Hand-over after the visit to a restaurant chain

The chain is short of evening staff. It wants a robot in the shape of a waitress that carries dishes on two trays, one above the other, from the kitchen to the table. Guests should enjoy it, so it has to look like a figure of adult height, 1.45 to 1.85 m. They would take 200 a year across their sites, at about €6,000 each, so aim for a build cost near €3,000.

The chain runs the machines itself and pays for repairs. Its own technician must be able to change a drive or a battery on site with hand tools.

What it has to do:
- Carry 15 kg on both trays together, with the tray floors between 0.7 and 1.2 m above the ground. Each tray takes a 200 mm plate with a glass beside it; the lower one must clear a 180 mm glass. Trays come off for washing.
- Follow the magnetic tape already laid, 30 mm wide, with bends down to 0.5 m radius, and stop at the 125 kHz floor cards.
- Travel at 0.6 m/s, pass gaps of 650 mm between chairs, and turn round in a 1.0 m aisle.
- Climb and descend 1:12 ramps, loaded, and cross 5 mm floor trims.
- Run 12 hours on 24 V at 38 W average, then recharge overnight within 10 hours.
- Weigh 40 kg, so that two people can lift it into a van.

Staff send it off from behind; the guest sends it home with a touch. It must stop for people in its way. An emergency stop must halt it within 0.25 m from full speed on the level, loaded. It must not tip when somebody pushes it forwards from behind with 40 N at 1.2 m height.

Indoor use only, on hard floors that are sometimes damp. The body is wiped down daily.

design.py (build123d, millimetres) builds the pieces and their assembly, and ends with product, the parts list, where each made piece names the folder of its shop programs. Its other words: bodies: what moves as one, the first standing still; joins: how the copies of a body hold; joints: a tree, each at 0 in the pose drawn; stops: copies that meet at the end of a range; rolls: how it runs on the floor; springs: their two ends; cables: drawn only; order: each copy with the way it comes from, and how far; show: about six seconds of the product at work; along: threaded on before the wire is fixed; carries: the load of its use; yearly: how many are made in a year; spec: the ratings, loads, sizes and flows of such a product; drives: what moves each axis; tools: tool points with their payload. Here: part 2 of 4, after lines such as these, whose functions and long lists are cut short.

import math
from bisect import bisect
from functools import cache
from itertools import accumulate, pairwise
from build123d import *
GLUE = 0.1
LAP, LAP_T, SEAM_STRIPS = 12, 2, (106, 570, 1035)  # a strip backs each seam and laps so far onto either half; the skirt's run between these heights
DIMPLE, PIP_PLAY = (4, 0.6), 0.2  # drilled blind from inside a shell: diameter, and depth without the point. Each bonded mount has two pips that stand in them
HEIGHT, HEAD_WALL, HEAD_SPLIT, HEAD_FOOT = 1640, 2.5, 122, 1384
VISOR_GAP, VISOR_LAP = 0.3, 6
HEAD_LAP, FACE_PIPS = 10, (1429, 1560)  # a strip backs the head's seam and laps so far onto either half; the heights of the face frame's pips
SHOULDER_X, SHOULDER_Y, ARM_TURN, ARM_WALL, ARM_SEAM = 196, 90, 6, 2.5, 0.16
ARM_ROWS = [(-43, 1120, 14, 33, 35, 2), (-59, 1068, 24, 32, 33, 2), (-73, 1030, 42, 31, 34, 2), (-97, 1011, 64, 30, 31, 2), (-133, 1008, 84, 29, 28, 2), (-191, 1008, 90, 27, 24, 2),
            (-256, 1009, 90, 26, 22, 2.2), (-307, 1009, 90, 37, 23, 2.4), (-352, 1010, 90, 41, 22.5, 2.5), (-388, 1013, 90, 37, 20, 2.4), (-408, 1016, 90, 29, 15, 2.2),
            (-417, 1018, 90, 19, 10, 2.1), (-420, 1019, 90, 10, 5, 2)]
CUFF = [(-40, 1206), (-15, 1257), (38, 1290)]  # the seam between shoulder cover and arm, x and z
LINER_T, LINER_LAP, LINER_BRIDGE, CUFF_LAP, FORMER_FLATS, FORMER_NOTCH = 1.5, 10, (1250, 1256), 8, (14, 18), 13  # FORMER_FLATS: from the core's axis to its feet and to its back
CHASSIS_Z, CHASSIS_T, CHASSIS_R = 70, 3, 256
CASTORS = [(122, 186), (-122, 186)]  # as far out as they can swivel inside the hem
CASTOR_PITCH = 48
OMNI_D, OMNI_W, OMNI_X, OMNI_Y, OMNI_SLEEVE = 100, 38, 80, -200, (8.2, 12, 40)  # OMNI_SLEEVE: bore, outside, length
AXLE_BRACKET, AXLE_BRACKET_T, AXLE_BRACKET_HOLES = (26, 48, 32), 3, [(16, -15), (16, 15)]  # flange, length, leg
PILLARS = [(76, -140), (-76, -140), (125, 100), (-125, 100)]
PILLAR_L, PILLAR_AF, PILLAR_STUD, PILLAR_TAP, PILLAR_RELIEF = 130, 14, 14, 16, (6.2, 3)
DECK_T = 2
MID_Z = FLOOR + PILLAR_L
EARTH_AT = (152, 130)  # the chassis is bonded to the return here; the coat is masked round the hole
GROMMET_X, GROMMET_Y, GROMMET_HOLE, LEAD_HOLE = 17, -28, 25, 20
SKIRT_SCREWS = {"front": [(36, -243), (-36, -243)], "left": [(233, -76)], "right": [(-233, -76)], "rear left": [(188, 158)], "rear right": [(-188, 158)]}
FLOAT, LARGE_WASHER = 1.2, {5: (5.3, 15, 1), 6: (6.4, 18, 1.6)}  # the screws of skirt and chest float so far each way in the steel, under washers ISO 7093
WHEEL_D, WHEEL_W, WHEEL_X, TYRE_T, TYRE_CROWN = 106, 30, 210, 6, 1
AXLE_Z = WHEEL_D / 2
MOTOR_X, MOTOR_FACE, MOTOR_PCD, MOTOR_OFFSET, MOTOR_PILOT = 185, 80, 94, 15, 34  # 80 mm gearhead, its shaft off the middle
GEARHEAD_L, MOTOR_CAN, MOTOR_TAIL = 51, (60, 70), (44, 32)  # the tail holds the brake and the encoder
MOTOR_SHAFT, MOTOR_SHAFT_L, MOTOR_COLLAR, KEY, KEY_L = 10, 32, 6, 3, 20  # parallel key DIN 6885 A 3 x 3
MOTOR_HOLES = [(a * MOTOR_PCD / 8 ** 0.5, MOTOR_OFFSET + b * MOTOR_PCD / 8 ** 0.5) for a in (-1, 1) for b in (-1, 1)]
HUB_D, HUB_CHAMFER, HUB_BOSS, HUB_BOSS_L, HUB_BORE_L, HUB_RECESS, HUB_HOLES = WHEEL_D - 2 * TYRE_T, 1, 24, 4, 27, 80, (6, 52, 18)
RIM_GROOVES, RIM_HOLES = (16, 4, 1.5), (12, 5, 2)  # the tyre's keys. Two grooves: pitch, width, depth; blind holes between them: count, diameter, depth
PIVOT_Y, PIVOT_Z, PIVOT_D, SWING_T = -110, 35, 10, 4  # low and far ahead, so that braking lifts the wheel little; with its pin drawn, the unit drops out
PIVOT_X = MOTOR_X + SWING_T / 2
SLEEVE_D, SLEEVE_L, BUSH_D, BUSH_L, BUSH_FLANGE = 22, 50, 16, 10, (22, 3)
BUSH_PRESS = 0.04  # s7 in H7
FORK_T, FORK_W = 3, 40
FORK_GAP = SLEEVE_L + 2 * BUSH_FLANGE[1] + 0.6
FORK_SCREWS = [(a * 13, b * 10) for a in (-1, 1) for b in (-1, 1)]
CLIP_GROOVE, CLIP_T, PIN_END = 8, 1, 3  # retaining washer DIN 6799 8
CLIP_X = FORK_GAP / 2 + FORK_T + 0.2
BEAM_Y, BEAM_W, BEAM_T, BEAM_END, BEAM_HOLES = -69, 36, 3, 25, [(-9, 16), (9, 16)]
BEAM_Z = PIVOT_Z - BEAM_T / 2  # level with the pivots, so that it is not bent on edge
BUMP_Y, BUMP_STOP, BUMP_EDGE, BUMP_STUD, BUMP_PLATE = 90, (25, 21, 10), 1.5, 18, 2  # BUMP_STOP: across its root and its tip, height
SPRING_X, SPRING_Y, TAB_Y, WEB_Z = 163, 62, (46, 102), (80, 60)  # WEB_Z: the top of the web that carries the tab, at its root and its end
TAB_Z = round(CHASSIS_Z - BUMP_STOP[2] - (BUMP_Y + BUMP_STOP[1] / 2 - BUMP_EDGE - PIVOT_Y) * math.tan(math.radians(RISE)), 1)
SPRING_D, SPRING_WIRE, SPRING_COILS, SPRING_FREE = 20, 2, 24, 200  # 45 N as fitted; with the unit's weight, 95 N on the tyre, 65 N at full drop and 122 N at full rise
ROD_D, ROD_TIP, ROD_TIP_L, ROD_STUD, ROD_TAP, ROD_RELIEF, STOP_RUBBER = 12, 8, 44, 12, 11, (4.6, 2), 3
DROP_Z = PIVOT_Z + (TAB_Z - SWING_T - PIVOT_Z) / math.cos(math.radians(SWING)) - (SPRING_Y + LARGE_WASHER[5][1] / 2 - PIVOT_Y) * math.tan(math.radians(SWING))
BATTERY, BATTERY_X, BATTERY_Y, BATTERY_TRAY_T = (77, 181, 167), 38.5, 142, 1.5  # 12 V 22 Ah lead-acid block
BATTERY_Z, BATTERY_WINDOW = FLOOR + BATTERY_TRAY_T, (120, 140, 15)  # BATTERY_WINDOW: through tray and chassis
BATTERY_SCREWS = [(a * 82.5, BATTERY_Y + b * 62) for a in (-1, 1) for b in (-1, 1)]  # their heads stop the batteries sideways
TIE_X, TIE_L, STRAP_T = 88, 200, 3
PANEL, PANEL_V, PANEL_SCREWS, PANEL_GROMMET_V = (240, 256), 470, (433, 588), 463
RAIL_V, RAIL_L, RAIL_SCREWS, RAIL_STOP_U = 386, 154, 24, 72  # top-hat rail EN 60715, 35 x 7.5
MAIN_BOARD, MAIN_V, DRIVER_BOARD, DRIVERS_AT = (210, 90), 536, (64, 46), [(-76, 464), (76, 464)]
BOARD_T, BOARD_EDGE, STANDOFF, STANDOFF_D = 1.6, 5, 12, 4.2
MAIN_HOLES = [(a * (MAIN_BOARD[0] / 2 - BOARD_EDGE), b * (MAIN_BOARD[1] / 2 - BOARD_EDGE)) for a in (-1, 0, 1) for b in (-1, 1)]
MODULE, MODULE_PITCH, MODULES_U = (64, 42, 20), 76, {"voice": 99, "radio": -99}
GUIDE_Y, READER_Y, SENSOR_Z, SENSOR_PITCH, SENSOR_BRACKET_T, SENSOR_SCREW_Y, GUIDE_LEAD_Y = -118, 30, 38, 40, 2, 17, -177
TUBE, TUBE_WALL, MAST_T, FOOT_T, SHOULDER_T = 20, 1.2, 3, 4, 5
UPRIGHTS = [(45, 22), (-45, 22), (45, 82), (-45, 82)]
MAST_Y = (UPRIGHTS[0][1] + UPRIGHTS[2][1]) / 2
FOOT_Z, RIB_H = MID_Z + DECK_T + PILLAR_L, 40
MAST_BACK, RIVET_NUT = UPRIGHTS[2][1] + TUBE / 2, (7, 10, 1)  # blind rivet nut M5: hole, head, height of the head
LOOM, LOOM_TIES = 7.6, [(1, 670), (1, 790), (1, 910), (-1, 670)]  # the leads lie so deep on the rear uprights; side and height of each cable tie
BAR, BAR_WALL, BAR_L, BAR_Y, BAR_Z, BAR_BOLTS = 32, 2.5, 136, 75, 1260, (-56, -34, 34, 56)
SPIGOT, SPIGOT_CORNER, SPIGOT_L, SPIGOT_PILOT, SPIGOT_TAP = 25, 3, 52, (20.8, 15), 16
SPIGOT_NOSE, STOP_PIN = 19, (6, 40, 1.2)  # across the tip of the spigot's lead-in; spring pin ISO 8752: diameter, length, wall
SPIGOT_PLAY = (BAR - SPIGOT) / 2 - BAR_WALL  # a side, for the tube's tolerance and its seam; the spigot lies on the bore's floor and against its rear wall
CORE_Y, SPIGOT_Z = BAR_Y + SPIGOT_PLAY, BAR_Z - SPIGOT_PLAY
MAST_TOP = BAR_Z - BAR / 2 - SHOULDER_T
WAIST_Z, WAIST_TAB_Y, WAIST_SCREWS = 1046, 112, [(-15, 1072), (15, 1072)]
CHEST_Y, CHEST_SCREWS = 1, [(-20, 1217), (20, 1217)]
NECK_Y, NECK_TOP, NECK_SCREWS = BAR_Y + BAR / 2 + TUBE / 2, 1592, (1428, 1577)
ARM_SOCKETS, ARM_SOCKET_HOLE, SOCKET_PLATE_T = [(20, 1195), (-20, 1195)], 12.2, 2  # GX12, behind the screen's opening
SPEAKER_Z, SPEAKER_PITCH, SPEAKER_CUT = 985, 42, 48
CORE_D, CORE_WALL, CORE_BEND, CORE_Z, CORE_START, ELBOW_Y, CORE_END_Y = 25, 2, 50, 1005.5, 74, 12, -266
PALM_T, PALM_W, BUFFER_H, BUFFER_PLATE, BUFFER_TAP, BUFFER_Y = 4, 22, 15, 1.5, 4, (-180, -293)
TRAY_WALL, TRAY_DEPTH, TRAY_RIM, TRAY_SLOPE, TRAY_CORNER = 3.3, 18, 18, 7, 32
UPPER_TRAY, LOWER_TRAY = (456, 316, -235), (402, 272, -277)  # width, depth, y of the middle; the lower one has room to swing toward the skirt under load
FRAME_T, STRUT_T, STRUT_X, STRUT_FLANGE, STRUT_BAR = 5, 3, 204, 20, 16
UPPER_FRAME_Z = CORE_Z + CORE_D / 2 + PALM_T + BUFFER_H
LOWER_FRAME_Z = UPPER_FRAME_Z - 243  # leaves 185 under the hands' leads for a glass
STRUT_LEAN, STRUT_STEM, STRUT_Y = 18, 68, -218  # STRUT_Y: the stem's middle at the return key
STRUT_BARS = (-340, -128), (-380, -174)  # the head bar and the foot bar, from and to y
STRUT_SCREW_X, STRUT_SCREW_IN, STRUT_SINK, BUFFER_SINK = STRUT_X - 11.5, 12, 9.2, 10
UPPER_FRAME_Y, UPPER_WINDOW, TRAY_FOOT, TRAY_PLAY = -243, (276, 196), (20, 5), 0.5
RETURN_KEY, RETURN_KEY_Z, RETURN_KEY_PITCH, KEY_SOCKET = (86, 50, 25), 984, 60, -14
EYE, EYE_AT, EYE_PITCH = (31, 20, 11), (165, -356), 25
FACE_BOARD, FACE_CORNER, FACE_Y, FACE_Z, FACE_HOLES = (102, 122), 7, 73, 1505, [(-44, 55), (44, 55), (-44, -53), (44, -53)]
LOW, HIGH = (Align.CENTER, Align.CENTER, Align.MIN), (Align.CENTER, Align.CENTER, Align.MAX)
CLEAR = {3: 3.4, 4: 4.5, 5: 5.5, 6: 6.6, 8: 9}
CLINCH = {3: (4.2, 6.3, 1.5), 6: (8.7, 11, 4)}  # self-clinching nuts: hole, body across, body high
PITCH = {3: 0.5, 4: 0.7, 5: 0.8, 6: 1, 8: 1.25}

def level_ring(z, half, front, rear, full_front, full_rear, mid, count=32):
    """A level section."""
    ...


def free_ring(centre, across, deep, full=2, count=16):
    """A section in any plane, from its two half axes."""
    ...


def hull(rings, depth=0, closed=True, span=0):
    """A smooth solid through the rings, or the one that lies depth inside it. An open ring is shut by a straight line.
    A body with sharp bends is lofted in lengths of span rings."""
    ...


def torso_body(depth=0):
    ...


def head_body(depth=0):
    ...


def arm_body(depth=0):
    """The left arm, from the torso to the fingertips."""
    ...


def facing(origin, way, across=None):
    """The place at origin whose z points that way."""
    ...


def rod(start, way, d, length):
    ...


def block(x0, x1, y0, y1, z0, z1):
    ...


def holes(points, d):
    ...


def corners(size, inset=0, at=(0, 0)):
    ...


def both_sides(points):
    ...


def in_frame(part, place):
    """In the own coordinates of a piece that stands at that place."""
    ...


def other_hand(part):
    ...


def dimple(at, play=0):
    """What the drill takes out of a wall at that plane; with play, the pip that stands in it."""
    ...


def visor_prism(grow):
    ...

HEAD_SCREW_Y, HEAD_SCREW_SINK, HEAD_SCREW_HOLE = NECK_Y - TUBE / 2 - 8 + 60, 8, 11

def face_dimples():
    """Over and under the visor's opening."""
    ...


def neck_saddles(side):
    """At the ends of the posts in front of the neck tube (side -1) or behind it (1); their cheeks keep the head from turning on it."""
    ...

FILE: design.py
def make_head_strip():
    """It is bonded into the back of the head, from the neck over the crown; the face slides over it, and can be taken off again."""
    with BuildPart() as strip:
        add(head_body(HEAD_WALL + GLUE) & block(-120, 120, HEAD_SPLIT - HEAD_LAP, HEAD_SPLIT + HEAD_LAP, HEAD_FOOT, HEIGHT))
        add(head_body(HEAD_WALL + GLUE + LAP_T), mode=Mode.SUBTRACT)
    return strip.part


def make_face_frame():
    """Bonded behind the face on two pips: the rebate of the visor, four posts for the lamp board, and two that straddle the neck tube."""
    tube = NECK_Y - TUBE / 2
    with BuildPart() as frame:
        add(visor_prism(VISOR_LAP) & block(-100, 100, 0, tube - 16, HEAD_FOOT, HEIGHT))
        add(block(-10, 10, 0, tube, NECK_SCREWS[0] - 10, NECK_SCREWS[1] + 10))
        add([block(x - 6, x + 6, 0, tube, *sorted((FACE_Z, FACE_Z + z + math.copysign(6, z)))) for x, z in FACE_HOLES])
        add(visor_prism(-VISOR_LAP), mode=Mode.SUBTRACT)
        add(head_body(HEAD_WALL + 2.6), mode=Mode.SUBTRACT)
        add([rod((0, tube, z), (0, -1, 0), 14, 80) for z in NECK_SCREWS])
        add([rod((x, FACE_Y - BOARD_T, FACE_Z + z), (0, -1, 0), 7.5, 60) for x, z in FACE_HOLES])
        add(head_body(HEAD_WALL + GLUE), mode=Mode.INTERSECT)
        add([*neck_saddles(-1), *(dimple(at, PIP_PLAY) for at in face_dimples())])
        add([rod((0, tube, z), (0, -1, 0), 5, 14) for z in NECK_SCREWS], mode=Mode.SUBTRACT)
        add([rod((x, FACE_Y, FACE_Z + z), (0, -1, 0), 2.3, 12) for x, z in FACE_HOLES], mode=Mode.SUBTRACT)
    return frame.part


def make_head_spine():
    """Bonded into the back of the head, with a collar in each of its holes: two posts through which long screws draw both halves onto the neck tube."""
    tube = NECK_Y + TUBE / 2
    with BuildPart() as spine:
        add([rod((0, HEAD_SCREW_Y, z), (0, 1, 0), 32, 130) for z in NECK_SCREWS])
        add(head_body(HEAD_WALL + 2.6), mode=Mode.SUBTRACT)
        add([rod((0, tube, z), (0, 1, 0), 13, 130) for z in NECK_SCREWS])
        add(block(-1.5, 1.5, tube + 4, tube + 28, *NECK_SCREWS))
        add(head_body(HEAD_WALL + GLUE), mode=Mode.INTERSECT)
        add(neck_saddles(1))
        for z in NECK_SCREWS:
            add(rod((0, HEAD_SCREW_Y, z), (0, 1, 0), HEAD_SCREW_HOLE - 0.3, 130) & head_body(0.5))
            add([rod((0, tube, z), (0, 1, 0), CLEAR[4], 130), rod((0, HEAD_SCREW_Y, z), (0, 1, 0), HEAD_SCREW_SINK, 130)], mode=Mode.SUBTRACT)
    return spine.part


def leaf(rows, across):
    """A soft tongue of cloth through rows of x, y, z, half width and half thickness."""
    points, rings = [Vector(r[:3]) for r in rows], []
    for k, (point, row) in enumerate(zip(points, rows)):
        way = (points[min(k + 1, len(rows) - 1)] - points[max(k - 1, 0)]).normalized()
        flat = way.cross(Vector(across)).normalized()
        rings.append(free_ring(point, flat.cross(way) * row[3], flat * row[4]))
    return hull(rings)


SCARF_BAND = [(1341, 74, 55, 176), (1352, 71, 54, 177), (1364, 63, 58, 172), (1373, 57, 63, 167), (1383, 61, 57, 172), (1395, 63, 54, 174), (1406, 58, 54, 172)]  # z, half width, front, rear
SCARF_ENDS = [([(-30, 52, 1398, 5, 4), (-32, 52, 1390, 14, 12), (-34, 52, 1376, 19, 16), (-34, 52, 1362, 15, 13), (-33, 52, 1354, 6, 5)], (1, -0.5, 0)),  # the knot
              ([(-33, 48, 1370, 9, 6), (-24, 31, 1342, 21, 7), (-13, 9, 1314, 29, 6), (-4, -12, 1288, 21, 5), (2, -27, 1264, 9, 3), (4, -32, 1252, 2, 1.5)], (1, 0, 0.1)),
              ([(-36, 54, 1378, 8, 6), (-54, 59, 1391, 17, 7), (-72, 67, 1404, 27, 6), (-85, 75, 1414, 18, 4), (-91, 79, 1419, 4, 2)], (0.5, -0.1, 1))]


def make_scarf():
    """As it lies when knotted: a rolled band, the knot and its two ends."""
    with BuildPart() as scarf:
        add(hull([level_ring(z, half, front, rear, 2, 2, 115, count=24) for z, half, front, rear in SCARF_BAND]))
        for rows, across in SCARF_ENDS:
            add(leaf(rows, across))
        add(torso_body(-GLUE), mode=Mode.SUBTRACT)
        add(head_body(-GLUE), mode=Mode.SUBTRACT)
    return scarf.part


# ---- Arms
ARMS = [Location((side * SHOULDER_X, SHOULDER_Y, 0), -side * ARM_TURN) for side in (1, -1)]
ARM_FRAME, ARM_PLANE = Plane(ARMS[0]), Plane(ARMS[0] * Plane.YZ.location)


def arm_x(y):
    """Where the left arm's plane lies at y."""
    return SHOULDER_X + (y - SHOULDER_Y) * math.tan(math.radians(ARM_TURN))


CORE_PATH = [Vector(CORE_START, CORE_Y, SPIGOT_Z), Vector(arm_x(CORE_Y), CORE_Y, SPIGOT_Z), Vector(arm_x(ELBOW_Y), ELBOW_Y, CORE_Z), Vector(arm_x(CORE_END_Y), CORE_END_Y, CORE_Z)]
BUFFERS = [(arm_x(y), y) for y in BUFFER_Y]
PALM_Z = CORE_Z + CORE_D / 2
LEAD_OUT_Y = -236  # where the leads of the key and the range sensor leave the hand


def core_solid(d):
    with BuildPart() as core:
        with BuildLine():
            FilletPolyline(*CORE_PATH, radius=CORE_BEND)
        with BuildSketch(Plane(CORE_PATH[0], z_dir=(1, 0, 0))):
            Circle(d / 2)
        sweep()
    return core.part


def cuff_prism(grow=0):
    """All that lies on the shoulder cover's side of the seam, or of a line grow further down the arm."""
    with BuildPart() as prism:
        with BuildSketch(Plane.XZ):
            with BuildLine():
                ThreePointArc(*CUFF)
                Polyline(CUFF[2], (CUFF[2][0], 1330), (-90, 1330), (-90, CUFF[0][1]), CUFF[0])
            make_face()
            if grow:
                offset(amount=grow, kind=Kind.INTERSECTION)
        extrude(amount=70, both=True)
    return prism.part


# holes in the hand, in the arm's own frame: a point inside, the way out, the diameter
BUFFER_HOLES = [(ARM_FRAME.to_local_coords(Vector(x, y, PALM_Z)), (0, 0, 1), 18) for x, y in BUFFERS]
LEAD_OUT = (ARM_FRAME.to_local_coords(Vector(arm_x(LEAD_OUT_Y) - 19, LEAD_OUT_Y, CORE_Z)), (0, 0, -1), 12)


def arm_half(outer):
    with BuildPart() as half:
        add(arm_body() & block(*((ARM_SEAM / 2, 60) if outer else (-90, -ARM_SEAM / 2)), -450, 60, 950, 1330))
        add(arm_body(ARM_WALL), mode=Mode.SUBTRACT)
        add(cuff_prism(), mode=Mode.SUBTRACT)
        add([rod(*hole, 30) for hole in BUFFER_HOLES + [LEAD_OUT] * (not outer)], mode=Mode.SUBTRACT)
    return half.part


@cache
def make_arm_outer_left():
    return arm_half(True)


@cache
def make_arm_inner_left():
    return arm_half(False)


def former(start, end, along):
    """A saddle that is bonded on the core, so far along one of its straights, and into both halves of the arm.
    Its flats clear the liner. The leads lie loose in its notch, which their small plugs pass: an old lead draws a new one in."""
    a, b = (ARM_FRAME.to_local_coords(p) for p in (start, end))
    way = (b - a).normalized()
    with BuildPart() as saddle:
        with BuildSketch(Plane(a + way * along, (1, 0, 0), way)):
            with Locations((0, -FORMER_FLATS[0])):
                Rectangle(100, sum(FORMER_FLATS), align=(Align.CENTER, Align.MIN))
            Circle(CORE_D / 2 + GLUE, mode=Mode.SUBTRACT)
            Rectangle(CORE_D + 2 * GLUE, 60, align=(Align.CENTER, Align.MAX), mode=Mode.SUBTRACT)
            SlotOverall(CORE_D + 18, FORMER_NOTCH, mode=Mode.SUBTRACT)
        extrude(amount=8, both=True)
        add(arm_body(ARM_WALL + GLUE), mode=Mode.INTERSECT)
    return saddle.part


def make_upper_arm_former():
    return former(*CORE_PATH[1:3], 165)


def make_forearm_former():
    return former(*CORE_PATH[2:4], 75)


ELBOW = Plane((0, *ARM_ROWS[3][:2]), (1, 0, 0), Vector(0, 0, 1).rotate(Axis.X, -ARM_ROWS[4][2]))  # the two liners meet here
UPPER_LINER = Pos(ELBOW.origin) * Rot(-ARM_ROWS[0][2], 0, 0)


def seam_band(keep):
    """A slice of the arm's hollow along its seam, above or below the elbow; its rind is a liner."""
    with BuildPart() as band:
        add(block(-LINER_LAP, LINER_LAP, -450, 60, 950, 1330))
        split(bisect_by=ELBOW.offset(0.5 if keep == Keep.TOP else -0.5), keep=keep)
        add(cuff_prism(CUFF_LAP + 1), mode=Mode.SUBTRACT)
        add(arm_body(ARM_WALL + GLUE), mode=Mode.INTERSECT)
    return band.part


def make_forearm_liner():
    """It runs from the elbow round the fingertips and back."""
    with BuildPart() as liner:
        add(seam_band(Keep.BOTTOM))
        add(arm_body(ARM_WALL + GLUE + LINER_T), mode=Mode.SUBTRACT)
        add([rod(*hole, 30) for hole in BUFFER_HOLES], mode=Mode.SUBTRACT)
    return liner.part


@cache
def make_upper_arm_liner_left():
    """A bridge joins its front and its rear strip over the bend of the core."""
    with BuildPart() as liner:
        add(seam_band(Keep.TOP))
        add(arm_body(ARM_WALL + GLUE + LINER_T) - block(0, LAP_T, -60, 60, *LINER_BRIDGE), mode=Mode.SUBTRACT)
    return in_frame(liner.part, UPPER_LINER)


@cache
def make_shoulder_cover_left():
    """A closed ring that is slid over the core, ties the tops of the two arm halves together, and lies against the torso. Its lip goes into the arm's outer half."""
    with BuildPart() as cover:
        add(arm_body() & cuff_prism())
        add(arm_body(ARM_WALL), mode=Mode.SUBTRACT)
        add(ARM_FRAME.to_local_coords(torso_body(-0.5)), mode=Mode.SUBTRACT)
        for reach, depth in ((0, ARM_WALL / 2), (CUFF_LAP, ARM_WALL + GLUE)):
            with BuildPart():
                add((cuff_prism(reach) - cuff_prism(-CUFF_LAP / 2)) & block(1, 60, -60, 60, 1150, 1330))
                add(arm_body(depth), mode=Mode.INTERSECT)
                add(arm_body(depth + LAP_T), mode=Mode.SUBTRACT)
    return cover.part


def make_upper_arm_liner_right():
    return other_hand(make_upper_arm_liner_left())


def make_arm_outer_right():
    return other_hand(make_arm_outer_left())


def make_arm_inner_right():
    return other_hand(make_arm_inner_left())


def make_shoulder_cover_right():
    return other_hand(make_shoulder_cover_left())


# ---- Chassis
def channel(width, height, t):
    """A bent U of sheet t, bend radius t, with the outside of its base on y = 0."""
    with BuildSketch() as section:
        with Locations((0, height)):
            RectangleRounded(width, 2 * height, 2 * t)
            RectangleRounded(width - 2 * t, 2 * height - 2 * t, t, mode=Mode.SUBTRACT)
        Rectangle(width + 2, height, align=(Align.CENTER, Align.MIN), mode=Mode.INTERSECT)
    return section.sketch


SKIRT_FEET = [p for screws in SKIRT_SCREWS.values() for p in screws]
SPRINGS, BUMPS, TIES = both_sides([(SPRING_X, SPRING_Y)]), both_sides([(SPRING_X, BUMP_Y)]), both_sides([(TIE_X, BATTERY_Y)])
CASTOR_PLATES = [Location((x, y, CHASSIS_Z), math.degrees(math.atan2(y, x))) for x, y in CASTORS]
CASTOR_SCREWS = [tuple((at * Pos(p)).position)[:2] for at in CASTOR_PLATES for p in corners((CASTOR_PITCH, CASTOR_PITCH))]
AXLE_BRACKETS = [Location((side * OMNI_X + way * OMNI_SLEEVE[2] / 2, OMNI_Y, CHASSIS_Z), 90 - 90 * way) for side in (1, -1) for way in (1, -1)]
AXLE_SCREWS = [tuple((at * Pos(p)).position)[:2] for at in AXLE_BRACKETS for p in AXLE_BRACKET_HOLES]
PIVOT_SCREWS = both_sides([(PIVOT_X + x, PIVOT_Y + y) for x, y in FORK_SCREWS])
SENSOR_SCREWS = [(x, y) for y in (GUIDE_Y + SENSOR_SCREW_Y, READER_Y - SENSOR_SCREW_Y) for x in (-SENSOR_PITCH / 2, SENSOR_PITCH / 2)]
DRIVER_POSTS = [p for at in DRIVERS_AT for p in corners(DRIVER_BOARD, BOARD_EDGE, at)]
DECK_GROMMETS, PANEL_GROMMETS = both_sides([(GROMMET_X, GROMMET_Y)]), both_sides([(GROMMET_X, PANEL_GROMMET_V)])
MAIN_POSTS = [(u, MAIN_V + v) for u, v in MAIN_HOLES]
MODULE_SCREWS = [(u, RAIL_V + way * MODULE_PITCH / 2) for u in MODULES_U.values() for way in (-1, 1)]
PANEL_HOLES, RAIL_HOLES = both_sides([(UPRIGHTS[2][0], v) for v in PANEL_SCREWS]), both_sides([(RAIL_SCREWS, RAIL_V)])


def wheel_well(side):
    """The gearmotor and its wheel swing in here. The spring stands in the notch, and the arm's web rises through the slot."""
    notch, rear = SPRING_X - SPRING_D / 2 - 3, SPRING_Y + SPRING_D / 2 + 3
    inner, outer, end = MOTOR_X - 4, MOTOR_X + SWING_T + 4, TAB_Y[1] + 2
    gear, tyre = MOTOR_X - GEARHEAD_L - 4, WHEEL_X + WHEEL_W / 2 + 4
    can = gear - MOTOR_CAN[1]
    tail = can - MOTOR_TAIL[1]
    outline = ((tail, -29), (can, -29), (can, -38), (gear, -38), (gear, -59), (tyre, -59), (tyre, 56), (outer, 56), (outer, end), (inner, end), (inner, rear), (notch, rear), (notch, 49),
               (can, 49), (can, 28), (tail, 28))
    with BuildSketch() as well:
        Polygon(*[(side * x, y) for x, y in outline][::side], align=None)
        fillet(well.vertices(), 4)
    return well.sketch


def make_chassis_plate():
    with BuildPart() as plate:
        with BuildSketch() as outline:
            Circle(CHASSIS_R)
            with Locations(*both_sides([(OMNI_X, OMNI_Y + OMNI_D / 2)])):
                RectangleRounded(OMNI_W + 8, 2 * OMNI_D, 14, align=(Align.CENTER, Align.MAX), mode=Mode.SUBTRACT)
            fillet([v for v in outline.vertices() if v.Y < OMNI_Y], 4)
            add([wheel_well(side) for side in (1, -1)], mode=Mode.SUBTRACT)
            with Locations((0, BATTERY_Y)):
                RectangleRounded(*BATTERY_WINDOW, mode=Mode.SUBTRACT)
            with Locations((0, -70)):
                RectangleRounded(220, 34, 15, mode=Mode.SUBTRACT)
            add(holes(PILLARS, CLEAR[8]), mode=Mode.SUBTRACT)
            add(holes(PIVOT_SCREWS + BUMPS + TIES + BATTERY_SCREWS, CLEAR[6]), mode=Mode.SUBTRACT)
            add(holes(SKIRT_FEET, 6 + 2 * FLOAT), mode=Mode.SUBTRACT)
            add(holes([*SENSOR_SCREWS, EARTH_AT], CLEAR[5]), mode=Mode.SUBTRACT)
            add(holes([(0, GUIDE_LEAD_Y)], LEAD_HOLE), mode=Mode.SUBTRACT)
            add(holes(CASTOR_SCREWS + AXLE_SCREWS, CLINCH[6][0]), mode=Mode.SUBTRACT)
        extrude(amount=CHASSIS_T)
    return plate.part


def make_axle_bracket():
    """One hangs under the chassis on each side of an omni wheel; the axle bolt clamps the wheel's sleeve between them."""
    flange, long, leg = AXLE_BRACKET
    with BuildPart() as bracket:
        with BuildSketch(Plane.XZ):
            with Locations(Location((flange, 0), 180)):
                add(channel(2 * flange, leg, AXLE_BRACKET_T))
            Rectangle(flange, leg, align=(Align.MIN, Align.MAX), mode=Mode.INTERSECT)
        extrude(amount=long / 2, both=True)
        fillet(bracket.edges().filter_by(Axis.X).group_by(Axis.Z)[0], 12)
        fillet(bracket.edges().filter_by(Axis.Z).group_by(Axis.X)[-1], 6)
        add(rod((0, 0, OMNI_D / 2 - CHASSIS_Z), (1, 0, 0), OMNI_SLEEVE[0], AXLE_BRACKET_T), mode=Mode.SUBTRACT)
        add([rod((x, y, 0), (0, 0, -1), CLEAR[6], AXLE_BRACKET_T) for x, y in AXLE_BRACKET_HOLES], mode=Mode.SUBTRACT)
    return bracket.part


def mirrored(half):
    """A whole outline from its left half."""
    return [*half, *[(-x, y) for x, y in half[::-1]]]


def make_middle_deck():
    """It ties the pillars together, and carries the springs' rods."""
    with BuildPart() as deck:
        with BuildSketch() as outline:
            Polygon(*mirrored([(88, -156), (SPRING_X + 19, 44), (SPRING_X + 19, 116), (86, 116), (86, 46)]), align=None)
            fillet(outline.vertices(), 10)
            with Locations((0, -90)):
                RectangleRounded(120, 64, 16, mode=Mode.SUBTRACT)
            with Locations(*both_sides([(80, -8)])):
                RectangleRounded(76, 64, 16, mode=Mode.SUBTRACT)
            add(holes(PILLARS, CLEAR[8]), mode=Mode.SUBTRACT)
            add(holes(SPRINGS, CLEAR[6]), mode=Mode.SUBTRACT)
            add(holes(DECK_GROMMETS, GROMMET_HOLE), mode=Mode.SUBTRACT)
        extrude(amount=DECK_T)
    return deck.part


def make_electrics_panel():
    with BuildPart() as panel:
        with BuildSketch():
            with Locations((0, PANEL_V)):
                RectangleRounded(*PANEL, 12)
            add(holes(PANEL_HOLES + RAIL_HOLES, CLEAR[5]), mode=Mode.SUBTRACT)
            add(holes(PANEL_GROMMETS, GROMMET_HOLE), mode=Mode.SUBTRACT)
            add(holes(MAIN_POSTS + DRIVER_POSTS, STANDOFF_D), mode=Mode.SUBTRACT)
            add(holes(MODULE_SCREWS, CLINCH[3][0]), mode=Mode.SUBTRACT)
        extrude(amount=DECK_T)
    return panel.part


def make_pillar():
    """M8 stud below, M8 hole above: two of them clamp the middle deck between them."""
    with BuildPart() as pillar:
        with BuildSketch():
            RegularPolygon(PILLAR_AF / 2, 6, major_radius=False)
        extrude(amount=PILLAR_L)
        with BuildSketch(Plane.XZ):
            neck, long = PILLAR_RELIEF[0] / 2, PILLAR_RELIEF[1]
            Polygon((0, 0), (0, -PILLAR_STUD), (3, -PILLAR_STUD), (4, 1 - PILLAR_STUD), (4, -long), (neck, -long), (neck, 0), align=None)
        revolve(axis=Axis.Z)
        add(tapped_hole(8, PILLAR_TAP).moved(Pos(0, 0, PILLAR_L)), mode=Mode.SUBTRACT)
    return pillar.part


def tap_drill(d):
    return round(d - PITCH[d] + 0.01, 1)


def tapped_hole(d, depth):
    """A blind thread from z = 0 down, and the drill's hole four pitches deeper."""
    core, end = tap_drill(d) / 2, depth + 4 * PITCH[d]
    with BuildPart() as hole:
        with BuildSketch(Plane.XZ):
            Polygon((0, 0), (0, -end - 0.6 * core), (core, -end), (core, -depth), (d / 2, -depth), (d / 2, 0), align=None)
        revolve(axis=Axis.Z)
    return hole.part


def make_battery_tray():
    long = BATTERY[1] + 4 * BATTERY_TRAY_T + 0.5
    with BuildPart() as tray:
        with BuildSketch(Plane.YZ):
            add(channel(long, 20, BATTERY_TRAY_T))
        extrude(amount=100, both=True)
        with BuildSketch():
            add(holes([(x, y - BATTERY_Y) for x, y in BATTERY_SCREWS] + both_sides([(TIE_X, 0)]), CLEAR[6]))
            add(holes([(x, y - BATTERY_Y) for x, y in CASTOR_SCREWS if y > 0 and abs(x) < 100], CLINCH[6][1] + 3))
            RectangleRounded(*BATTERY_WINDOW)
        extrude(amount=BATTERY_TRAY_T, mode=Mode.SUBTRACT)
    return tray.part


def make_battery_strap():
    with BuildPart() as strap:
        with BuildSketch():
            RectangleRounded(2 * TIE_X + 22, 26, 5)
            add(holes(both_sides([(TIE_X, 0)]), CLEAR[6]), mode=Mode.SUBTRACT)
        extrude(amount=STRAP_T)
    return strap.part


def make_sensor_bracket():
    """Aluminium, so that it leaves the tape's field alone; the slots set the sensor's height."""
    with BuildPart() as bracket:
        with BuildSketch(Plane.YZ):
            with Locations(Location((30, 0), 180)):
                add(channel(60, 46, SENSOR_BRACKET_T))
        extrude(amount=30, both=True)
        add(block(-31, 31, 26, 61, -50, 1), mode=Mode.SUBTRACT)
        add([rod((x, y, 1), (0, 0, -1), CLEAR[5], 5) for x, y in both_sides([(SENSOR_PITCH / 2, SENSOR_SCREW_Y)])], mode=Mode.SUBTRACT)
        with BuildSketch(Plane.XZ):
            with Locations(*both_sides([(SENSOR_PITCH / 2, SENSOR_Z - CHASSIS_Z)])):
                SlotOverall(16, CLEAR[4], rotation=90)
        extrude(amount=-5, mode=Mode.SUBTRACT)
    return bracket.part


# ---- Drive units
@cache
def make_swing_arm_left():
    """The gearmotor's plate, with an eye for the pivot and a neck for the twist beam in front, and a low tab for the spring and the bump stop behind."""
    bend, neck = TAB_Z + SWING_T, BEAM_Z + BEAM_END
    near, far = TAB_Y
    half, low, high = MOTOR_FACE / 2 + 1, AXLE_Z + MOTOR_OFFSET - MOTOR_FACE / 2 - 2, AXLE_Z + MOTOR_OFFSET + MOTOR_FACE / 2 + 2
    with BuildPart() as arm:
        with BuildSketch(Plane.YZ.offset(MOTOR_X)) as outline:
            Polygon((-half, low), (half, low), (half, bend + 3), (near, bend + 3), (near, bend), (far, bend), (far, WEB_Z[1]), (half, WEB_Z[0]), (half, high), (-half, high), (-half, neck),
                    (BEAM_Y - BEAM_W / 2, neck), (PIVOT_Y - 16, PIVOT_Z + 14), (PIVOT_Y - 16, PIVOT_Z - 16), align=None)
            fillet([v for v in outline.vertices() if v.X < PIVOT_Y], 14)
            fillet([v for v in outline.vertices() if BEAM_Y < v.X and not bend - 1 < v.Y < bend + 4], 6)
            add(holes([(BEAM_Y + y, BEAM_Z + z) for y, z in BEAM_HOLES], CLEAR[6]), mode=Mode.SUBTRACT)
            add(holes([(PIVOT_Y, PIVOT_Z)], SLEEVE_D + 0.3), mode=Mode.SUBTRACT)
            add(holes([(0, AXLE_Z)], MOTOR_PILOT + 0.3), mode=Mode.SUBTRACT)
            add(holes([(y, AXLE_Z + z) for y, z in MOTOR_HOLES], CLEAR[5]), mode=Mode.SUBTRACT)
        extrude(amount=SWING_T)
        with BuildSketch(Plane.XZ.offset(-near)):
            with Locations((MOTOR_X + SWING_T - 60, TAB_Z - SWING_T)):
                add(channel(120, 20, SWING_T))
            with Locations((SPRING_X - 15, bend)):
                Rectangle(60, 20, align=(Align.MIN, Align.MAX), mode=Mode.INTERSECT)
        extrude(amount=near - far)
        with BuildSketch(Plane.XY.offset(TAB_Z)):
            with Locations((SPRING_X, SPRING_Y)):
                SlotOverall(13, ROD_TIP + 2, rotation=90)
        extrude(amount=-SWING_T, mode=Mode.SUBTRACT)
    return arm.part


def make_swing_arm_right():
    return other_hand(make_swing_arm_left())


def make_twist_beam():
    """A flat strip whose ends are bent up and screwed to the swing arms. With one wheel on each stop it bears 240 MPa."""
    with BuildPart() as beam:
        with BuildSketch(Plane.XZ):
            add(channel(2 * MOTOR_X, BEAM_END, BEAM_T))
        extrude(amount=BEAM_W / 2, both=True)
        with BuildSketch(Plane.YZ):
            add(holes(BEAM_HOLES, CLEAR[6]))
        extrude(amount=MOTOR_X, both=True, mode=Mode.SUBTRACT)
    return beam.part


def make_pivot_sleeve():
    """Welded into the swing arm's eye, then reamed H7 for two flanged bushes."""
    with BuildPart() as sleeve:
        Cylinder(SLEEVE_D / 2, SLEEVE_L)
        Hole(BUSH_D / 2)
        chamfer(sleeve.edges().filter_by(GeomType.CIRCLE), 0.5)
    return sleeve.part


def make_pivot_fork():
    high = CHASSIS_Z - PIVOT_Z
    with BuildPart() as fork:
        with BuildSketch(Plane.XZ):
            add(channel(FORK_GAP + 2 * FORK_T, high + 14, FORK_T))
        extrude(amount=FORK_W / 2, both=True)
        fillet(fork.edges().filter_by(Axis.X).group_by(Axis.Z)[-1], 12)
        add(rod((-50, 0, high), (1, 0, 0), PIVOT_D, 100), mode=Mode.SUBTRACT)
        add([rod((x, y, 0), (0, 0, 1), CLEAR[6], FORK_T) for x, y in FORK_SCREWS], mode=Mode.SUBTRACT)
    return fork.part


PIN_D, GROOVE_W = PIVOT_D - 0.04, CLIP_T + 0.1
PIN_L = 2 * (CLIP_X + GROOVE_W + PIN_END)


def make_pivot_pin():
    with BuildPart() as pin:
        Cylinder(PIN_D / 2, PIN_L)
        chamfer(pin.edges().filter_by(GeomType.CIRCLE), 0.8)
        with Locations(*[(0, 0, way * (CLIP_X + GROOVE_W / 2)) for way in (-1, 1)]):
            Cylinder(PIVOT_D, GROOVE_W, mode=Mode.SUBTRACT)
            Cylinder(CLIP_GROOVE / 2, GROOVE_W)
    return pin.part


ROD_L = MID_Z - DROP_Z + STOP_RUBBER
ROD_STEP = ROD_L - ROD_TIP_L


def make_guide_rod():
    """It hangs from the middle deck and keeps the spring straight; the washer on its end stops the arm's drop."""
    neck, long = ROD_RELIEF[0] / 2, ROD_RELIEF[1]
    with BuildPart() as guide:
        with BuildSketch(Plane.XZ):
            Polygon((0, ROD_STUD), (0, -ROD_L), (ROD_TIP / 2 - 0.5, -ROD_L), (ROD_TIP / 2, 0.5 - ROD_L), (ROD_TIP / 2, -ROD_STEP), (ROD_D / 2, -ROD_STEP), (ROD_D / 2, 0), (neck, 0), (neck, long),
                    (3, long), (3, ROD_STUD - 0.8), (2.2, ROD_STUD), align=None)
        revolve(axis=Axis.Z)
        add(tapped_hole(5, ROD_TAP).moved(facing((0, 0, -ROD_L), (0, 0, -1))), mode=Mode.SUBTRACT)
    return guide.part


def make_spring():
    return ring(SPRING_D - 2 * SPRING_WIRE, SPRING_D, MID_Z - TAB_Z)


RIM_SEATS = [Plane(at * facing((0, 0, 0), (1, 0, 0))) for at in PolarLocations(HUB_D / 2, RIM_HOLES[0])]


def rim_keys():
    """What the tyre fills in the hub's rim, about the wheel's middle: the grooves hold it sideways, the holes carry the torque."""
    (pitch, wide, low), (_, d, deep) = RIM_GROOVES, RIM_HOLES
    with BuildPart() as groove:
        Cylinder(HUB_D / 2 + 1, wide)
        Hole(HUB_D / 2 - low)
    with BuildPart() as hole:
        with BuildSketch(Plane.XZ):
            Polygon((0, 1), (0, -deep - 0.3 * d), (d / 2, -deep), (d / 2, 1), align=None)
        revolve(axis=Axis.Z)
    return [Pos(0, 0, way * pitch / 2) * groove.part for way in (-1, 1)] + [seat.location * hole.part for seat in RIM_SEATS]


def make_wheel_hub():
    count, circle, hole = HUB_HOLES
    with BuildPart() as hub:
        with BuildSketch(Plane.XZ):
            r, top = HUB_D / 2, HUB_BOSS_L + WHEEL_W
            Polygon((MOTOR_SHAFT / 2, 0.5), (MOTOR_SHAFT / 2 + 0.5, 0), (HUB_BOSS / 2, 0), (HUB_BOSS / 2, HUB_BOSS_L), (r - HUB_CHAMFER, HUB_BOSS_L), (r, HUB_BOSS_L + HUB_CHAMFER),
                    (r, top - HUB_CHAMFER), (r - HUB_CHAMFER, top), (HUB_RECESS / 2, top), (HUB_RECESS / 2, HUB_BORE_L), (MOTOR_SHAFT / 2, HUB_BORE_L), align=None)
        revolve(axis=Axis.Z)
        add(block(0, KEYWAY_TO, -KEY / 2, KEY / 2, 0, top), mode=Mode.SUBTRACT)
        with PolarLocations(circle / 2, count):
            Cylinder(hole / 2, 2 * top, mode=Mode.SUBTRACT)
        add([Pos(0, 0, top - WHEEL_W / 2) * key for key in rim_keys()], mode=Mode.SUBTRACT)
    return hub.part


KEYWAY_TO = MOTOR_SHAFT / 2 + 1.4


def make_tyre():
    """Moulded onto the hub; it fills the rim's chamfers, grooves and holes. At the drive's peak its pegs bear 0.3 MPa."""
    rim, edge, side = HUB_D / 2, WHEEL_D / 2 - TYRE_CROWN, WHEEL_W / 2
    with BuildPart() as tyre:
        with BuildSketch(Plane.XZ):
            with BuildLine():
                Polyline((edge, side), (rim - HUB_CHAMFER, side), (rim, side - HUB_CHAMFER), (rim, HUB_CHAMFER - side), (rim - HUB_CHAMFER, -side), (edge, -side))
                ThreePointArc((edge, -side), (WHEEL_D / 2, 0), (edge, side))
            make_face()
        revolve(axis=Axis.Z)
        add(rim_keys())
    return tyre.part


# ---- Mast
RIB_X = UPRIGHTS[0][0] + TUBE / 2


def make_mast_foot():
    """The top deck of the base, with a leg to each front pillar."""
    with BuildPart() as foot:
        with BuildSketch() as outline:
            Polygon(*mirrored([(RIB_X - 19, 6), (RIB_X - 19, -156), (91, -156), (91, -122), (68, -80), (68, 20), (141, 84), (141, 116)]), align=None)
            fillet(outline.vertices(), 6)
            add(holes(PILLARS, CLEAR[8]), mode=Mode.SUBTRACT)
            add(holes([(0, MAST_Y)], 44), mode=Mode.SUBTRACT)
        extrude(amount=FOOT_T)
    return foot.part

def make_mast_rib():
    """Welded on a leg of the foot and to two uprights; it carries the trays' moment to the front pillar."""
    toe = PILLARS[0][1] - 10
    with BuildPart() as rib:
        with BuildSketch() as outline:
            Polygon((toe, 0), (MAST_BACK - 4, 0), (MAST_BACK - 4, RIB_H), (UPRIGHTS[0][1] - TUBE / 2, RIB_H), (toe, 10), align=None)
            fillet([v for v in outline.vertices() if v.Y > 1], 5)
        extrude(amount=MAST_T)
    return rib.part


def box_tube(size, wall, length):
    with BuildPart() as tube:
        with BuildSketch():
            RectangleRounded(size, size, 2 * wall)
            RectangleRounded(size - 2 * wall, size - 2 * wall, wall, mode=Mode.SUBTRACT)
        extrude(amount=length)
    return tube.part


UPRIGHT_L, NECK_Z = MAST_TOP - FOOT_Z - FOOT_T, MAST_TOP + SHOULDER_T


def make_upright():
    return box_tube(TUBE, TUBE_WALL, UPRIGHT_L)


def make_rear_upright():
    """It takes two rivet nuts for the electrics panel."""
    with BuildPart() as tube:
        add(make_upright())
        add([rod((0, 0, v - FOOT_Z - FOOT_T), (0, 1, 0), RIVET_NUT[0], TUBE) for v in PANEL_SCREWS], mode=Mode.SUBTRACT)
    return tube.part


def make_neck_tube():
    with BuildPart() as tube:
        add(box_tube(TUBE, TUBE_WALL, NECK_TOP - NECK_Z))
        add([rod((0, -TUBE, z - NECK_Z), (0, 1, 0), CLEAR[4], 2 * TUBE) for z in NECK_SCREWS], mode=Mode.SUBTRACT)
    return tube.part


STOP_PINS = both_sides([(CORE_START - SPIGOT_L - STOP_PIN[0] / 2, SPIGOT_Z)])


def make_shoulder_bar():
    """The arms' spigots plug into its ends as far as the stop pins; two screws each draw them flat against its rear wall. The tube's seam lies on top."""
    with BuildPart() as bar:
        add(box_tube(BAR, BAR_WALL, BAR_L))
        add([rod((SPIGOT_PLAY, 0, BAR_L / 2 + x), (0, 1, 0), CLEAR[8], BAR) for x in BAR_BOLTS], mode=Mode.SUBTRACT)
        add([rod((SPIGOT_PLAY, -BAR, BAR_L / 2 + x), (0, 1, 0), STOP_PIN[0], 2 * BAR) for x, _ in STOP_PINS], mode=Mode.SUBTRACT)
    return bar.part


SPIGOT_HOLES = [(SPIGOT / 2, 0, x - CORE_START) for x in BAR_BOLTS if x > 0]


def make_arm_spigot():
    """A solid square with a turned nose, and a pilot on which the arm's core is welded."""
    with BuildPart() as spigot:
        with BuildSketch():
            RectangleRounded(SPIGOT, SPIGOT, SPIGOT_CORNER)
        extrude(amount=-SPIGOT_L)
        Cone(SPIGOT_NOSE / 2, SPIGOT_NOSE / 2 + SPIGOT_L, SPIGOT_L, align=HIGH, mode=Mode.INTERSECT)
        Cylinder(SPIGOT_PILOT[0] / 2, SPIGOT_PILOT[1], align=LOW)
        chamfer(spigot.edges().sort_by(Axis.Z)[-1], 1)
        add([tapped_hole(8, SPIGOT_TAP).moved(facing(at, (1, 0, 0))) for at in SPIGOT_HOLES], mode=Mode.SUBTRACT)
    return spigot.part


def make_speaker_plate():
    with BuildPart() as plate:
        with BuildSketch():
            RectangleRounded(2 * UPRIGHTS[0][0] + 10, 64, 4)
            Circle(SPEAKER_CUT / 2, mode=Mode.SUBTRACT)
            add(holes(corners((SPEAKER_PITCH, SPEAKER_PITCH)), 3), mode=Mode.SUBTRACT)
        extrude(amount=MAST_T)
    return plate.part


def make_socket_plate():
    """Welded across the rear uprights; it holds the sockets of the arms' leads."""
    with BuildPart() as plate:
        with BuildSketch():
            RectangleRounded(2 * UPRIGHTS[2][0] + 10, 26, 4)
            add(holes([(x, 0) for x, _ in ARM_SOCKETS], ARM_SOCKET_HOLE), mode=Mode.SUBTRACT)
        extrude(amount=SOCKET_PLATE_T)
    return plate.part


def make_waist_flange():
    """It ties the uprights together; six of its corners centre the top of the skirt within 1. The torso is screwed to its tab."""
    bend = WAIST_TAB_Y - 2 * MAST_T
    with BuildPart() as flange:
        with BuildSketch() as outline:
            Polygon(*mirrored([(31, -13.5), (73, 0), (94, 25), (81.5, 91), (26, bend - 5), (26, bend)]), align=None)
            fillet([v for v in outline.vertices() if v.Y < 95], 12)
            with Locations(*UPRIGHTS):
                RectangleRounded(TUBE + 0.4, TUBE + 0.4, 2, mode=Mode.SUBTRACT)
            add(holes([(0, MAST_Y)], LEAD_HOLE), mode=Mode.SUBTRACT)
        extrude(amount=MAST_T)
        with BuildSketch(Plane.YZ):
            with Locations((WAIST_TAB_Y - 2 * MAST_T - 20, 0)):
                add(channel(4 * MAST_T + 40, 38, MAST_T))
            with Locations((bend, 0)):
                Rectangle(20, 40, align=Align.MIN, mode=Mode.INTERSECT)
        extrude(amount=26, both=True)
        add([rod((x, bend, z - WAIST_Z), (0, 1, 0), CLINCH[6][0], 10) for x, z in WAIST_SCREWS], mode=Mode.SUBTRACT)
    return flange.part


def make_shoulder_plate():
    """The top of the mast; the chest is screwed to its front flange."""
    bend, back = CHEST_Y + 2 * SHOULDER_T, NECK_Y + TUBE / 2
    with BuildPart() as plate:
        with BuildSketch() as outline:
            Polygon(*mirrored([(62, bend), (62, 98), (18, back)]), align=None)
            fillet([v for v in outline.vertices() if v.Y > 90], 6)
        extrude(amount=SHOULDER_T)
        with BuildSketch(Plane.YZ):
            with Locations(Location((bend + 20, SHOULDER_T), 180)):
                add(channel(4 * SHOULDER_T + 40, 39, SHOULDER_T))
            with Locations((bend, SHOULDER_T)):
                Rectangle(20, 40, align=Align.MAX, mode=Mode.INTERSECT)
        extrude(amount=62, both=True)
        add([rod((x, bend, z - MAST_TOP), (0, -1, 0), 5 + 2 * FLOAT, 2 * SHOULDER_T) for x, z in CHEST_SCREWS], mode=Mode.SUBTRACT)
    return plate.part


STUD_HOLE, BUFFER_PITCH = 6, math.dist(*BUFFERS)


@cache
def make_arm_core_left():
    with BuildPart() as core:
        add(core_solid(CORE_D))
        add(core_solid(CORE_D - 2 * CORE_WALL), mode=Mode.SUBTRACT)
        add(rod((*BUFFERS[0], CORE_Z), (0, 0, 1), STUD_HOLE, CORE_D), mode=Mode.SUBTRACT)  # room for the rear buffer's stud
    return core.part


def make_arm_core_right():
    return other_hand(make_arm_core_left())


def make_palm():
    with BuildPart() as palm:
        with BuildSketch():
            SlotOverall(BUFFER_PITCH + PALM_W, PALM_W, rotation=90)
            add(holes([(0, -BUFFER_PITCH / 2), (0, BUFFER_PITCH / 2)], 4), mode=Mode.SUBTRACT)
        extrude(amount=PALM_T)
    return palm.part


# ---- Tray carrier
def tray_plug(size, lift):
    """What lies above the tray's underside, or above the face that is lift from it."""
    slope = math.atan2(TRAY_SLOPE, TRAY_DEPTH)
    inset = TRAY_RIM + lift * (1 - math.sin(slope)) / math.cos(slope)
    with BuildPart() as plug:
        for z, back in ((lift, inset + TRAY_SLOPE), (lift + TRAY_DEPTH, inset)):
            with BuildSketch(Plane.XY.offset(z)):
                RectangleRounded(size[0] - 2 * back, size[1] - 2 * back, TRAY_CORNER + 6 - back)
        loft(ruled=True)
        with Locations((0, 0, lift + TRAY_DEPTH)):
            Box(size[0] + 80, size[1] + 80, 15, align=LOW)
        fillet([e for e in plug.edges().group_by(Axis.Z)[2] if abs(e.center().X) < size[0] / 2 and abs(e.center().Y) < size[1] / 2], 3 + lift)
        fillet(plug.faces().sort_by(Axis.Z)[0].edges(), 8 - lift)
    return plug.part


def tray(size):
    with BuildPart() as dish:
        with BuildSketch():
            RectangleRounded(*size[:2], TRAY_CORNER)
        extrude(amount=TRAY_DEPTH + TRAY_WALL + 1)
        add(tray_plug(size, 0), mode=Mode.INTERSECT)
        add(tray_plug(size, TRAY_WALL), mode=Mode.SUBTRACT)
    return dish.part


def make_upper_tray():
    return tray(UPPER_TRAY)


def make_lower_tray():
    return tray(LOWER_TRAY)


FRAME_W = 2 * (STRUT_X - STRUT_T) - 1
STRUT_SCREWS = [both_sides([(STRUT_SCREW_X, front + STRUT_SCREW_IN), (STRUT_SCREW_X, rear - STRUT_SCREW_IN)]) for front, rear in STRUT_BARS]
EYE_SCREWS = both_sides([(EYE_AT[0] + way * EYE_PITCH / 2, EYE_AT[1]) for way in (-1, 1)])


def make_upper_frame():
    """The upper tray lies on it, with a foot in each corner of the window."""
    with BuildPart() as frame:
        with BuildSketch():
            with Locations((0, UPPER_FRAME_Y)):
                RectangleRounded(FRAME_W, 246, 10)
                RectangleRounded(*UPPER_WINDOW, TRAY_FOOT[0] / 2 + TRAY_PLAY, mode=Mode.SUBTRACT)
            add(holes(EYE_SCREWS, 3), mode=Mode.SUBTRACT)
        extrude(amount=FRAME_T)
        for screws, sink in ((both_sides(BUFFERS), BUFFER_SINK), (STRUT_SCREWS[0], STRUT_SINK)):
            with Locations(*[(x, y, FRAME_T) for x, y in screws]):
                CounterSinkHole(CLEAR[4] / 2, sink / 2, counter_sink_angle=90)
    return frame.part


def make_lower_frame():
    """A ring in which the lower tray hangs by its rim."""
    width, depth, y = LOWER_TRAY
    back = TRAY_RIM - 2.5
    with BuildPart() as frame:
        with BuildSketch():
            with Locations((0, y)):
                RectangleRounded(FRAME_W, depth - 1, TRAY_CORNER)
                RectangleRounded(width - 2 * back, depth - 2 * back, TRAY_CORNER + 6 - back, mode=Mode.SUBTRACT)
        extrude(amount=FRAME_T)
        with Locations(*[(x, y, FRAME_T) for x, y in STRUT_SCREWS[1]]):
            CounterSinkHole(CLEAR[4] / 2, STRUT_SINK / 2, counter_sink_angle=90)
    return frame.part


def stem_y(z):
    return STRUT_Y + (z - RETURN_KEY_Z) * math.tan(math.radians(STRUT_LEAN))


def on_stem(along):
    """y and z of the point that lies so far up the stem from the middle of the return key."""
    z = RETURN_KEY_Z + along * math.cos(math.radians(STRUT_LEAN))
    return stem_y(z), z


KEY_SCREWS, KEY_LEAD = [on_stem(way * RETURN_KEY_PITCH / 2) for way in (-1, 1)], on_stem(KEY_SOCKET)


@cache
def make_strut_left():
    top, bottom, half = UPPER_FRAME_Z, LOWER_FRAME_Z - STRUT_T, STRUT_STEM / 2 / math.cos(math.radians(STRUT_LEAN))
    (head_front, head_rear), (foot_front, foot_rear) = STRUT_BARS
    high, low = top - STRUT_BAR, bottom + STRUT_BAR
    with BuildPart() as strut:
        with BuildSketch(Plane.YZ.offset(STRUT_X - STRUT_FLANGE)) as outline:
            Polygon((foot_front, bottom), (foot_rear, bottom), (foot_rear, low), (stem_y(low) + half, low), (stem_y(high) + half, high), (head_rear, high), (head_rear, top), (head_front, top),
                    (head_front, high), (stem_y(high) - half, high), (stem_y(low) - half, low), (foot_front, low), align=None)
            fillet([v for v in outline.vertices() if abs(v.X - stem_y(v.Y)) < half + 1], 16)
            fillet([v for v in outline.vertices() if v.Y in (low, high) and abs(v.X - stem_y(v.Y)) > half + 25], 3)
            add(holes(KEY_SCREWS, CLEAR[4]), mode=Mode.SUBTRACT)
            add(holes([KEY_LEAD], LEAD_OUT[2]), mode=Mode.SUBTRACT)
        extrude(amount=STRUT_FLANGE + STRUT_T)
        with BuildSketch(Plane.XZ):
            with Locations(Location((STRUT_X + STRUT_T, (top + bottom) / 2), 90)):
                add(channel(top - bottom, STRUT_FLANGE + STRUT_T, STRUT_T))
        extrude(amount=400, mode=Mode.INTERSECT)
        for z, screws in zip((top, LOWER_FRAME_Z), STRUT_SCREWS):
            add([rod((x, y, z), (0, 0, -1), CLEAR[4], STRUT_T) for x, y in screws if x > 0], mode=Mode.SUBTRACT)
    return strut.part


def make_strut_right():
    return other_hand(make_strut_left())


# ---- Boards
def board(size, mounts, corner=3):
    with BuildPart() as pcb:
        with BuildSketch():
            RectangleRounded(*size, corner)
            add(holes(mounts, 3.2), mode=Mode.SUBTRACT)
        extrude(amount=BOARD_T)
    return pcb.part


def make_main_board():
    return board(MAIN_BOARD, MAIN_HOLES)


def make_driver_board():
    return board(DRIVER_BOARD, corners(DRIVER_BOARD, BOARD_EDGE))


def make_face_board():
    return board(FACE_BOARD, FACE_HOLES, FACE_CORNER)


# ---- Bought parts, to their catalogue sizes
HEADS = {"ISO4762": {3: (5.5, 3, 2.5), 4: (7, 4, 3), 5: (8.5, 5, 4), 6: (10, 6, 5), 8: (13, 8, 6)},
         "ISO7380": {3: (5.7, 1.65, 2), 4: (7.6, 2.2, 2.5), 5: (9.5, 2.75, 3), 6: (10.5, 3.3, 4)},
         "ISO7045": {3: (5.6, 2.4, 0)}, "TAPPING": {2.9: (5.5, 2.4, 0)}, "ISO10642": {4: (8.96, 2.48, 2.5)}}  # head across, head high, key


@cache
def screw(kind, d, length):
    across, high, key = HEADS[kind][d]
    r, shank = across / 2, [(0, -length), (0.38 * d, -length), (d / 2, 0.12 * d - length)]
    head = {"ISO4762": [(d / 2, 0), (r, 0), (r, 0.9 * high), (r - 0.1 * high, high), (0, high)], "ISO10642": [(d / 2, -high), (r, 0), (0, 0)]}.get(
        kind, [(d / 2, 0), (r, 0), (r, 0.2 * high), (0.85 * r, 0.6 * high), (0.5 * r, high), (0, high)])
    with BuildPart() as bolt:
        with BuildSketch(Plane.XZ):
            Polygon(*shank, *head, align=None)
        revolve(axis=Axis.Z)
        with BuildSketch(Plane.XY.offset(head[-1][1])):
            if key:
                RegularPolygon(key / 2, 6, major_radius=False)
            else:
                Rectangle(0.45 * across, 0.7)
                Rectangle(0.7, 0.45 * across)
        extrude(amount=-0.55 * high, mode=Mode.SUBTRACT)
    return bolt.part


@cache
def ring(bore, outside, high):
    with BuildPart() as part:
        Cylinder(outside / 2, high, align=LOW)
        if bore:
            Cylinder(bore / 2, high, align=LOW, mode=Mode.SUBTRACT)
    return part.part


@cache
def nut(d, flats, high, collar=0):
    with BuildPart() as part:
        with BuildSketch():
            RegularPolygon(flats / 2, 6, major_radius=False)
        extrude(amount=high)
        Cylinder(0.46 * flats, high + collar, align=LOW)
        Cylinder(d / 2, high + collar, align=LOW, mode=Mode.SUBTRACT)
    return part.part


@cache
def insert(d, outside, length):
    with BuildPart() as part:
        Cylinder(outside / 2, length, align=HIGH)
        Cylinder(d / 2, length, align=HIGH, mode=Mode.SUBTRACT)
    return part.part


def make_tie_rod():
    with BuildPart() as tie:
        Cylinder(3, TIE_L, align=HIGH)
    return tie.part


def make_clip():
    with BuildPart() as clip:
        with BuildSketch():
            Circle(8)
            Circle(CLIP_GROOVE / 2, mode=Mode.SUBTRACT)
            Polygon((0, -3.3), (9, -4.6), (9, 4.6), (0, 3.3), align=None, mode=Mode.SUBTRACT)
        extrude(amount=CLIP_T)
    return clip.part


def make_bush():
    with BuildPart() as bush:
        Cylinder(BUSH_FLANGE[0] / 2, BUSH_FLANGE[1], align=LOW)
        Cylinder((BUSH_D + BUSH_PRESS) / 2, BUSH_L - BUSH_FLANGE[1], align=HIGH)
        Hole(PIVOT_D / 2)
        rims = bush.edges().filter_by(GeomType.CIRCLE).group_by(Axis.Z)
        chamfer(rims[0] + rims[-1], 0.4)
    return bush.part


def clinch_nut(d):
    shank, body, high = CLINCH[d]
    with BuildPart() as part:
        Cylinder(body / 2, high, align=LOW)
        Cylinder(shank / 2, 0.9, align=HIGH)
        Hole(d / 2)
    return part.part


def make_rivet_nut():
    """Its neck has swollen to the hole; the collar that it folds behind the wall is left out."""
    hole, head, high = RIVET_NUT
    with BuildPart() as part:
        Cylinder(head / 2, high, align=LOW)
        Cylinder(hole / 2, 12, align=HIGH)
        Hole(2.5)
        add(rod((0, 0, high), (0, 0, -1), 5.6, high + 6.5), mode=Mode.SUBTRACT)
    return part.part


def grommet(hole, bore, panel, outside):
    with BuildPart() as part:
        with Locations((0, 0, -1), (0, 0, panel + 1)):
            Cylinder(outside / 2, 2)
        fillet(part.edges().filter_by(GeomType.CIRCLE), 0.8)
        Cylinder(hole / 2, panel, align=LOW)
        Hole(bore / 2)
    return part.part


TAG_T, TAG_BARREL, TAG_REACH, TAG_SLEEVE = 0.8, 4, 7.3, 10.5


def make_earth_tag():
    with BuildPart() as tag:
        with BuildSketch():
            Circle(4.75)
            Rectangle(TAG_REACH - 0.2, 3.4, align=(Align.MIN, Align.CENTER))
            Circle(2.65, mode=Mode.SUBTRACT)
        extrude(amount=TAG_T)
        add(ring(TAG_BARREL - 2 * TAG_T, TAG_BARREL, 4.8).moved(facing((TAG_REACH - TAG_T, 0, TAG_BARREL / 2), (1, 0, 0))))
    return tag.part


def make_earth_tag_sleeve():
    with BuildPart() as sleeve:
        add(ring(TAG_BARREL + 0.06, 4.9, TAG_SLEEVE).moved(facing((TAG_REACH, 0, TAG_BARREL / 2), (1, 0, 0))))
        fillet(sleeve.edges().filter_by(GeomType.CIRCLE).group_by(Axis.X)[-1].sort_by(SortBy.RADIUS)[-1], 0.2)
    return sleeve.part


def make_cable_tie():
    """Drawn tight round a rear upright and the leads on its back."""
    with BuildPart() as tie:
        with BuildSketch():
            with Locations((0, LOOM / 2)):
                RectangleRounded(TUBE + 2.4, TUBE + LOOM + 2.4, 3.6)
                RectangleRounded(TUBE, TUBE + LOOM, 2.4, mode=Mode.SUBTRACT)
        extrude(amount=1.8, both=True)
        with Locations((0, -TUBE / 2 - 2.4, 0)):
            Box(6.4, 4.6, 6.2)
    return tie.part


def make_tray_foot():
    with BuildPart() as foot:
        Cone(TRAY_FOOT[0] / 2 - 1.6, TRAY_FOOT[0] / 2, TRAY_FOOT[1], align=HIGH)
    return foot.part


def make_bump_stud():
    with BuildPart() as stud:
        Cylinder(3, BUMP_STUD, align=LOW)
        chamfer(stud.edges().sort_by(Axis.Z)[-1], 0.6)
        Cylinder(BUMP_STOP[0] / 2 - 1, BUMP_PLATE, align=HIGH)
    return stud.part


def make_bump_rubber():
    root, tip, high = BUMP_STOP
    with BuildPart() as rubber:
        Cone(tip / 2, root / 2, high, align=HIGH)
        fillet(rubber.edges().sort_by(Axis.Z)[0], BUMP_EDGE)
        Cylinder(root / 2 - 1, BUMP_PLATE, align=HIGH, mode=Mode.SUBTRACT)
    return rubber.part


def make_stop_pin():
    d, long, wall = STOP_PIN
    with BuildPart() as pin:
        Cylinder(d / 2, long, align=HIGH)
        chamfer(pin.edges().filter_by(GeomType.CIRCLE), wall / 2)
        Hole(d / 2 - wall)
        Box(0.7, d, long, align=(Align.CENTER, Align.MAX, Align.MAX), mode=Mode.SUBTRACT)
    return pin.part


GX_THREAD, GX_RING, GX_FRONT, GX_BACK, GX_PLUG = 12, 15, 9.5, 10, 35  # GX12; lengths from the back of the plate


def make_arm_socket():
    """Its insert, pins and key are drawn as one with the shell."""
    with BuildPart() as socket:
        with BuildSketch(Plane.XZ):
            r, flange = GX_THREAD / 2, GX_RING / 2
            Polygon((0, -GX_BACK), (3.2, -GX_BACK), (3.2, -6.5), (r, -6.5), (r, -2), (flange, -2), (flange, 0), (r, 0), (r, GX_FRONT), (4.8, GX_FRONT), (4.8, 1), (0, 1), align=None)
        revolve(axis=Axis.Z)
    return socket.part


def make_arm_plug():
    """Its screwed ring is drawn as one with the body."""
    with BuildPart() as body:
        with BuildSketch(Plane.XZ):
            r, grip = GX_THREAD / 2, GX_RING / 2
            Polygon((0, 1.2), (4.65, 1.2), (4.65, GX_FRONT), (r, GX_FRONT), (r, 4.5), (grip, 4.5), (grip, 13), (6.5, 13), (6.5, 24), (4.5, 27), (4.5, GX_PLUG), (0, GX_PLUG), align=None)
        revolve(axis=Axis.Z)
    return body.part


CASTOR_D, CASTOR_W, CASTOR_TRAIL, CASTOR_HUB, CASTOR_RACE = 50, 20, 23, 25, 40
CASTOR_AXLE = Vector(-CASTOR_TRAIL, 0, CASTOR_D / 2 - CHASSIS_Z)


def make_castor_plate():
    with BuildPart() as plate:
        with BuildSketch():
            RectangleRounded(60, 60, 5)
            add(holes(corners((CASTOR_PITCH, CASTOR_PITCH)), 6.2), mode=Mode.SUBTRACT)
        extrude(amount=-2)
        with Locations((0, 0, -2)):  # upper ball race and king pin
            Cone(18.4, 14.4, 3.6, align=HIGH)
            Cylinder(4, 10.2, align=HIGH)
        with Locations((0, 0, -12.2)):
            Cone(3.6, 5.8, 1.8, align=HIGH)
    return plate.part
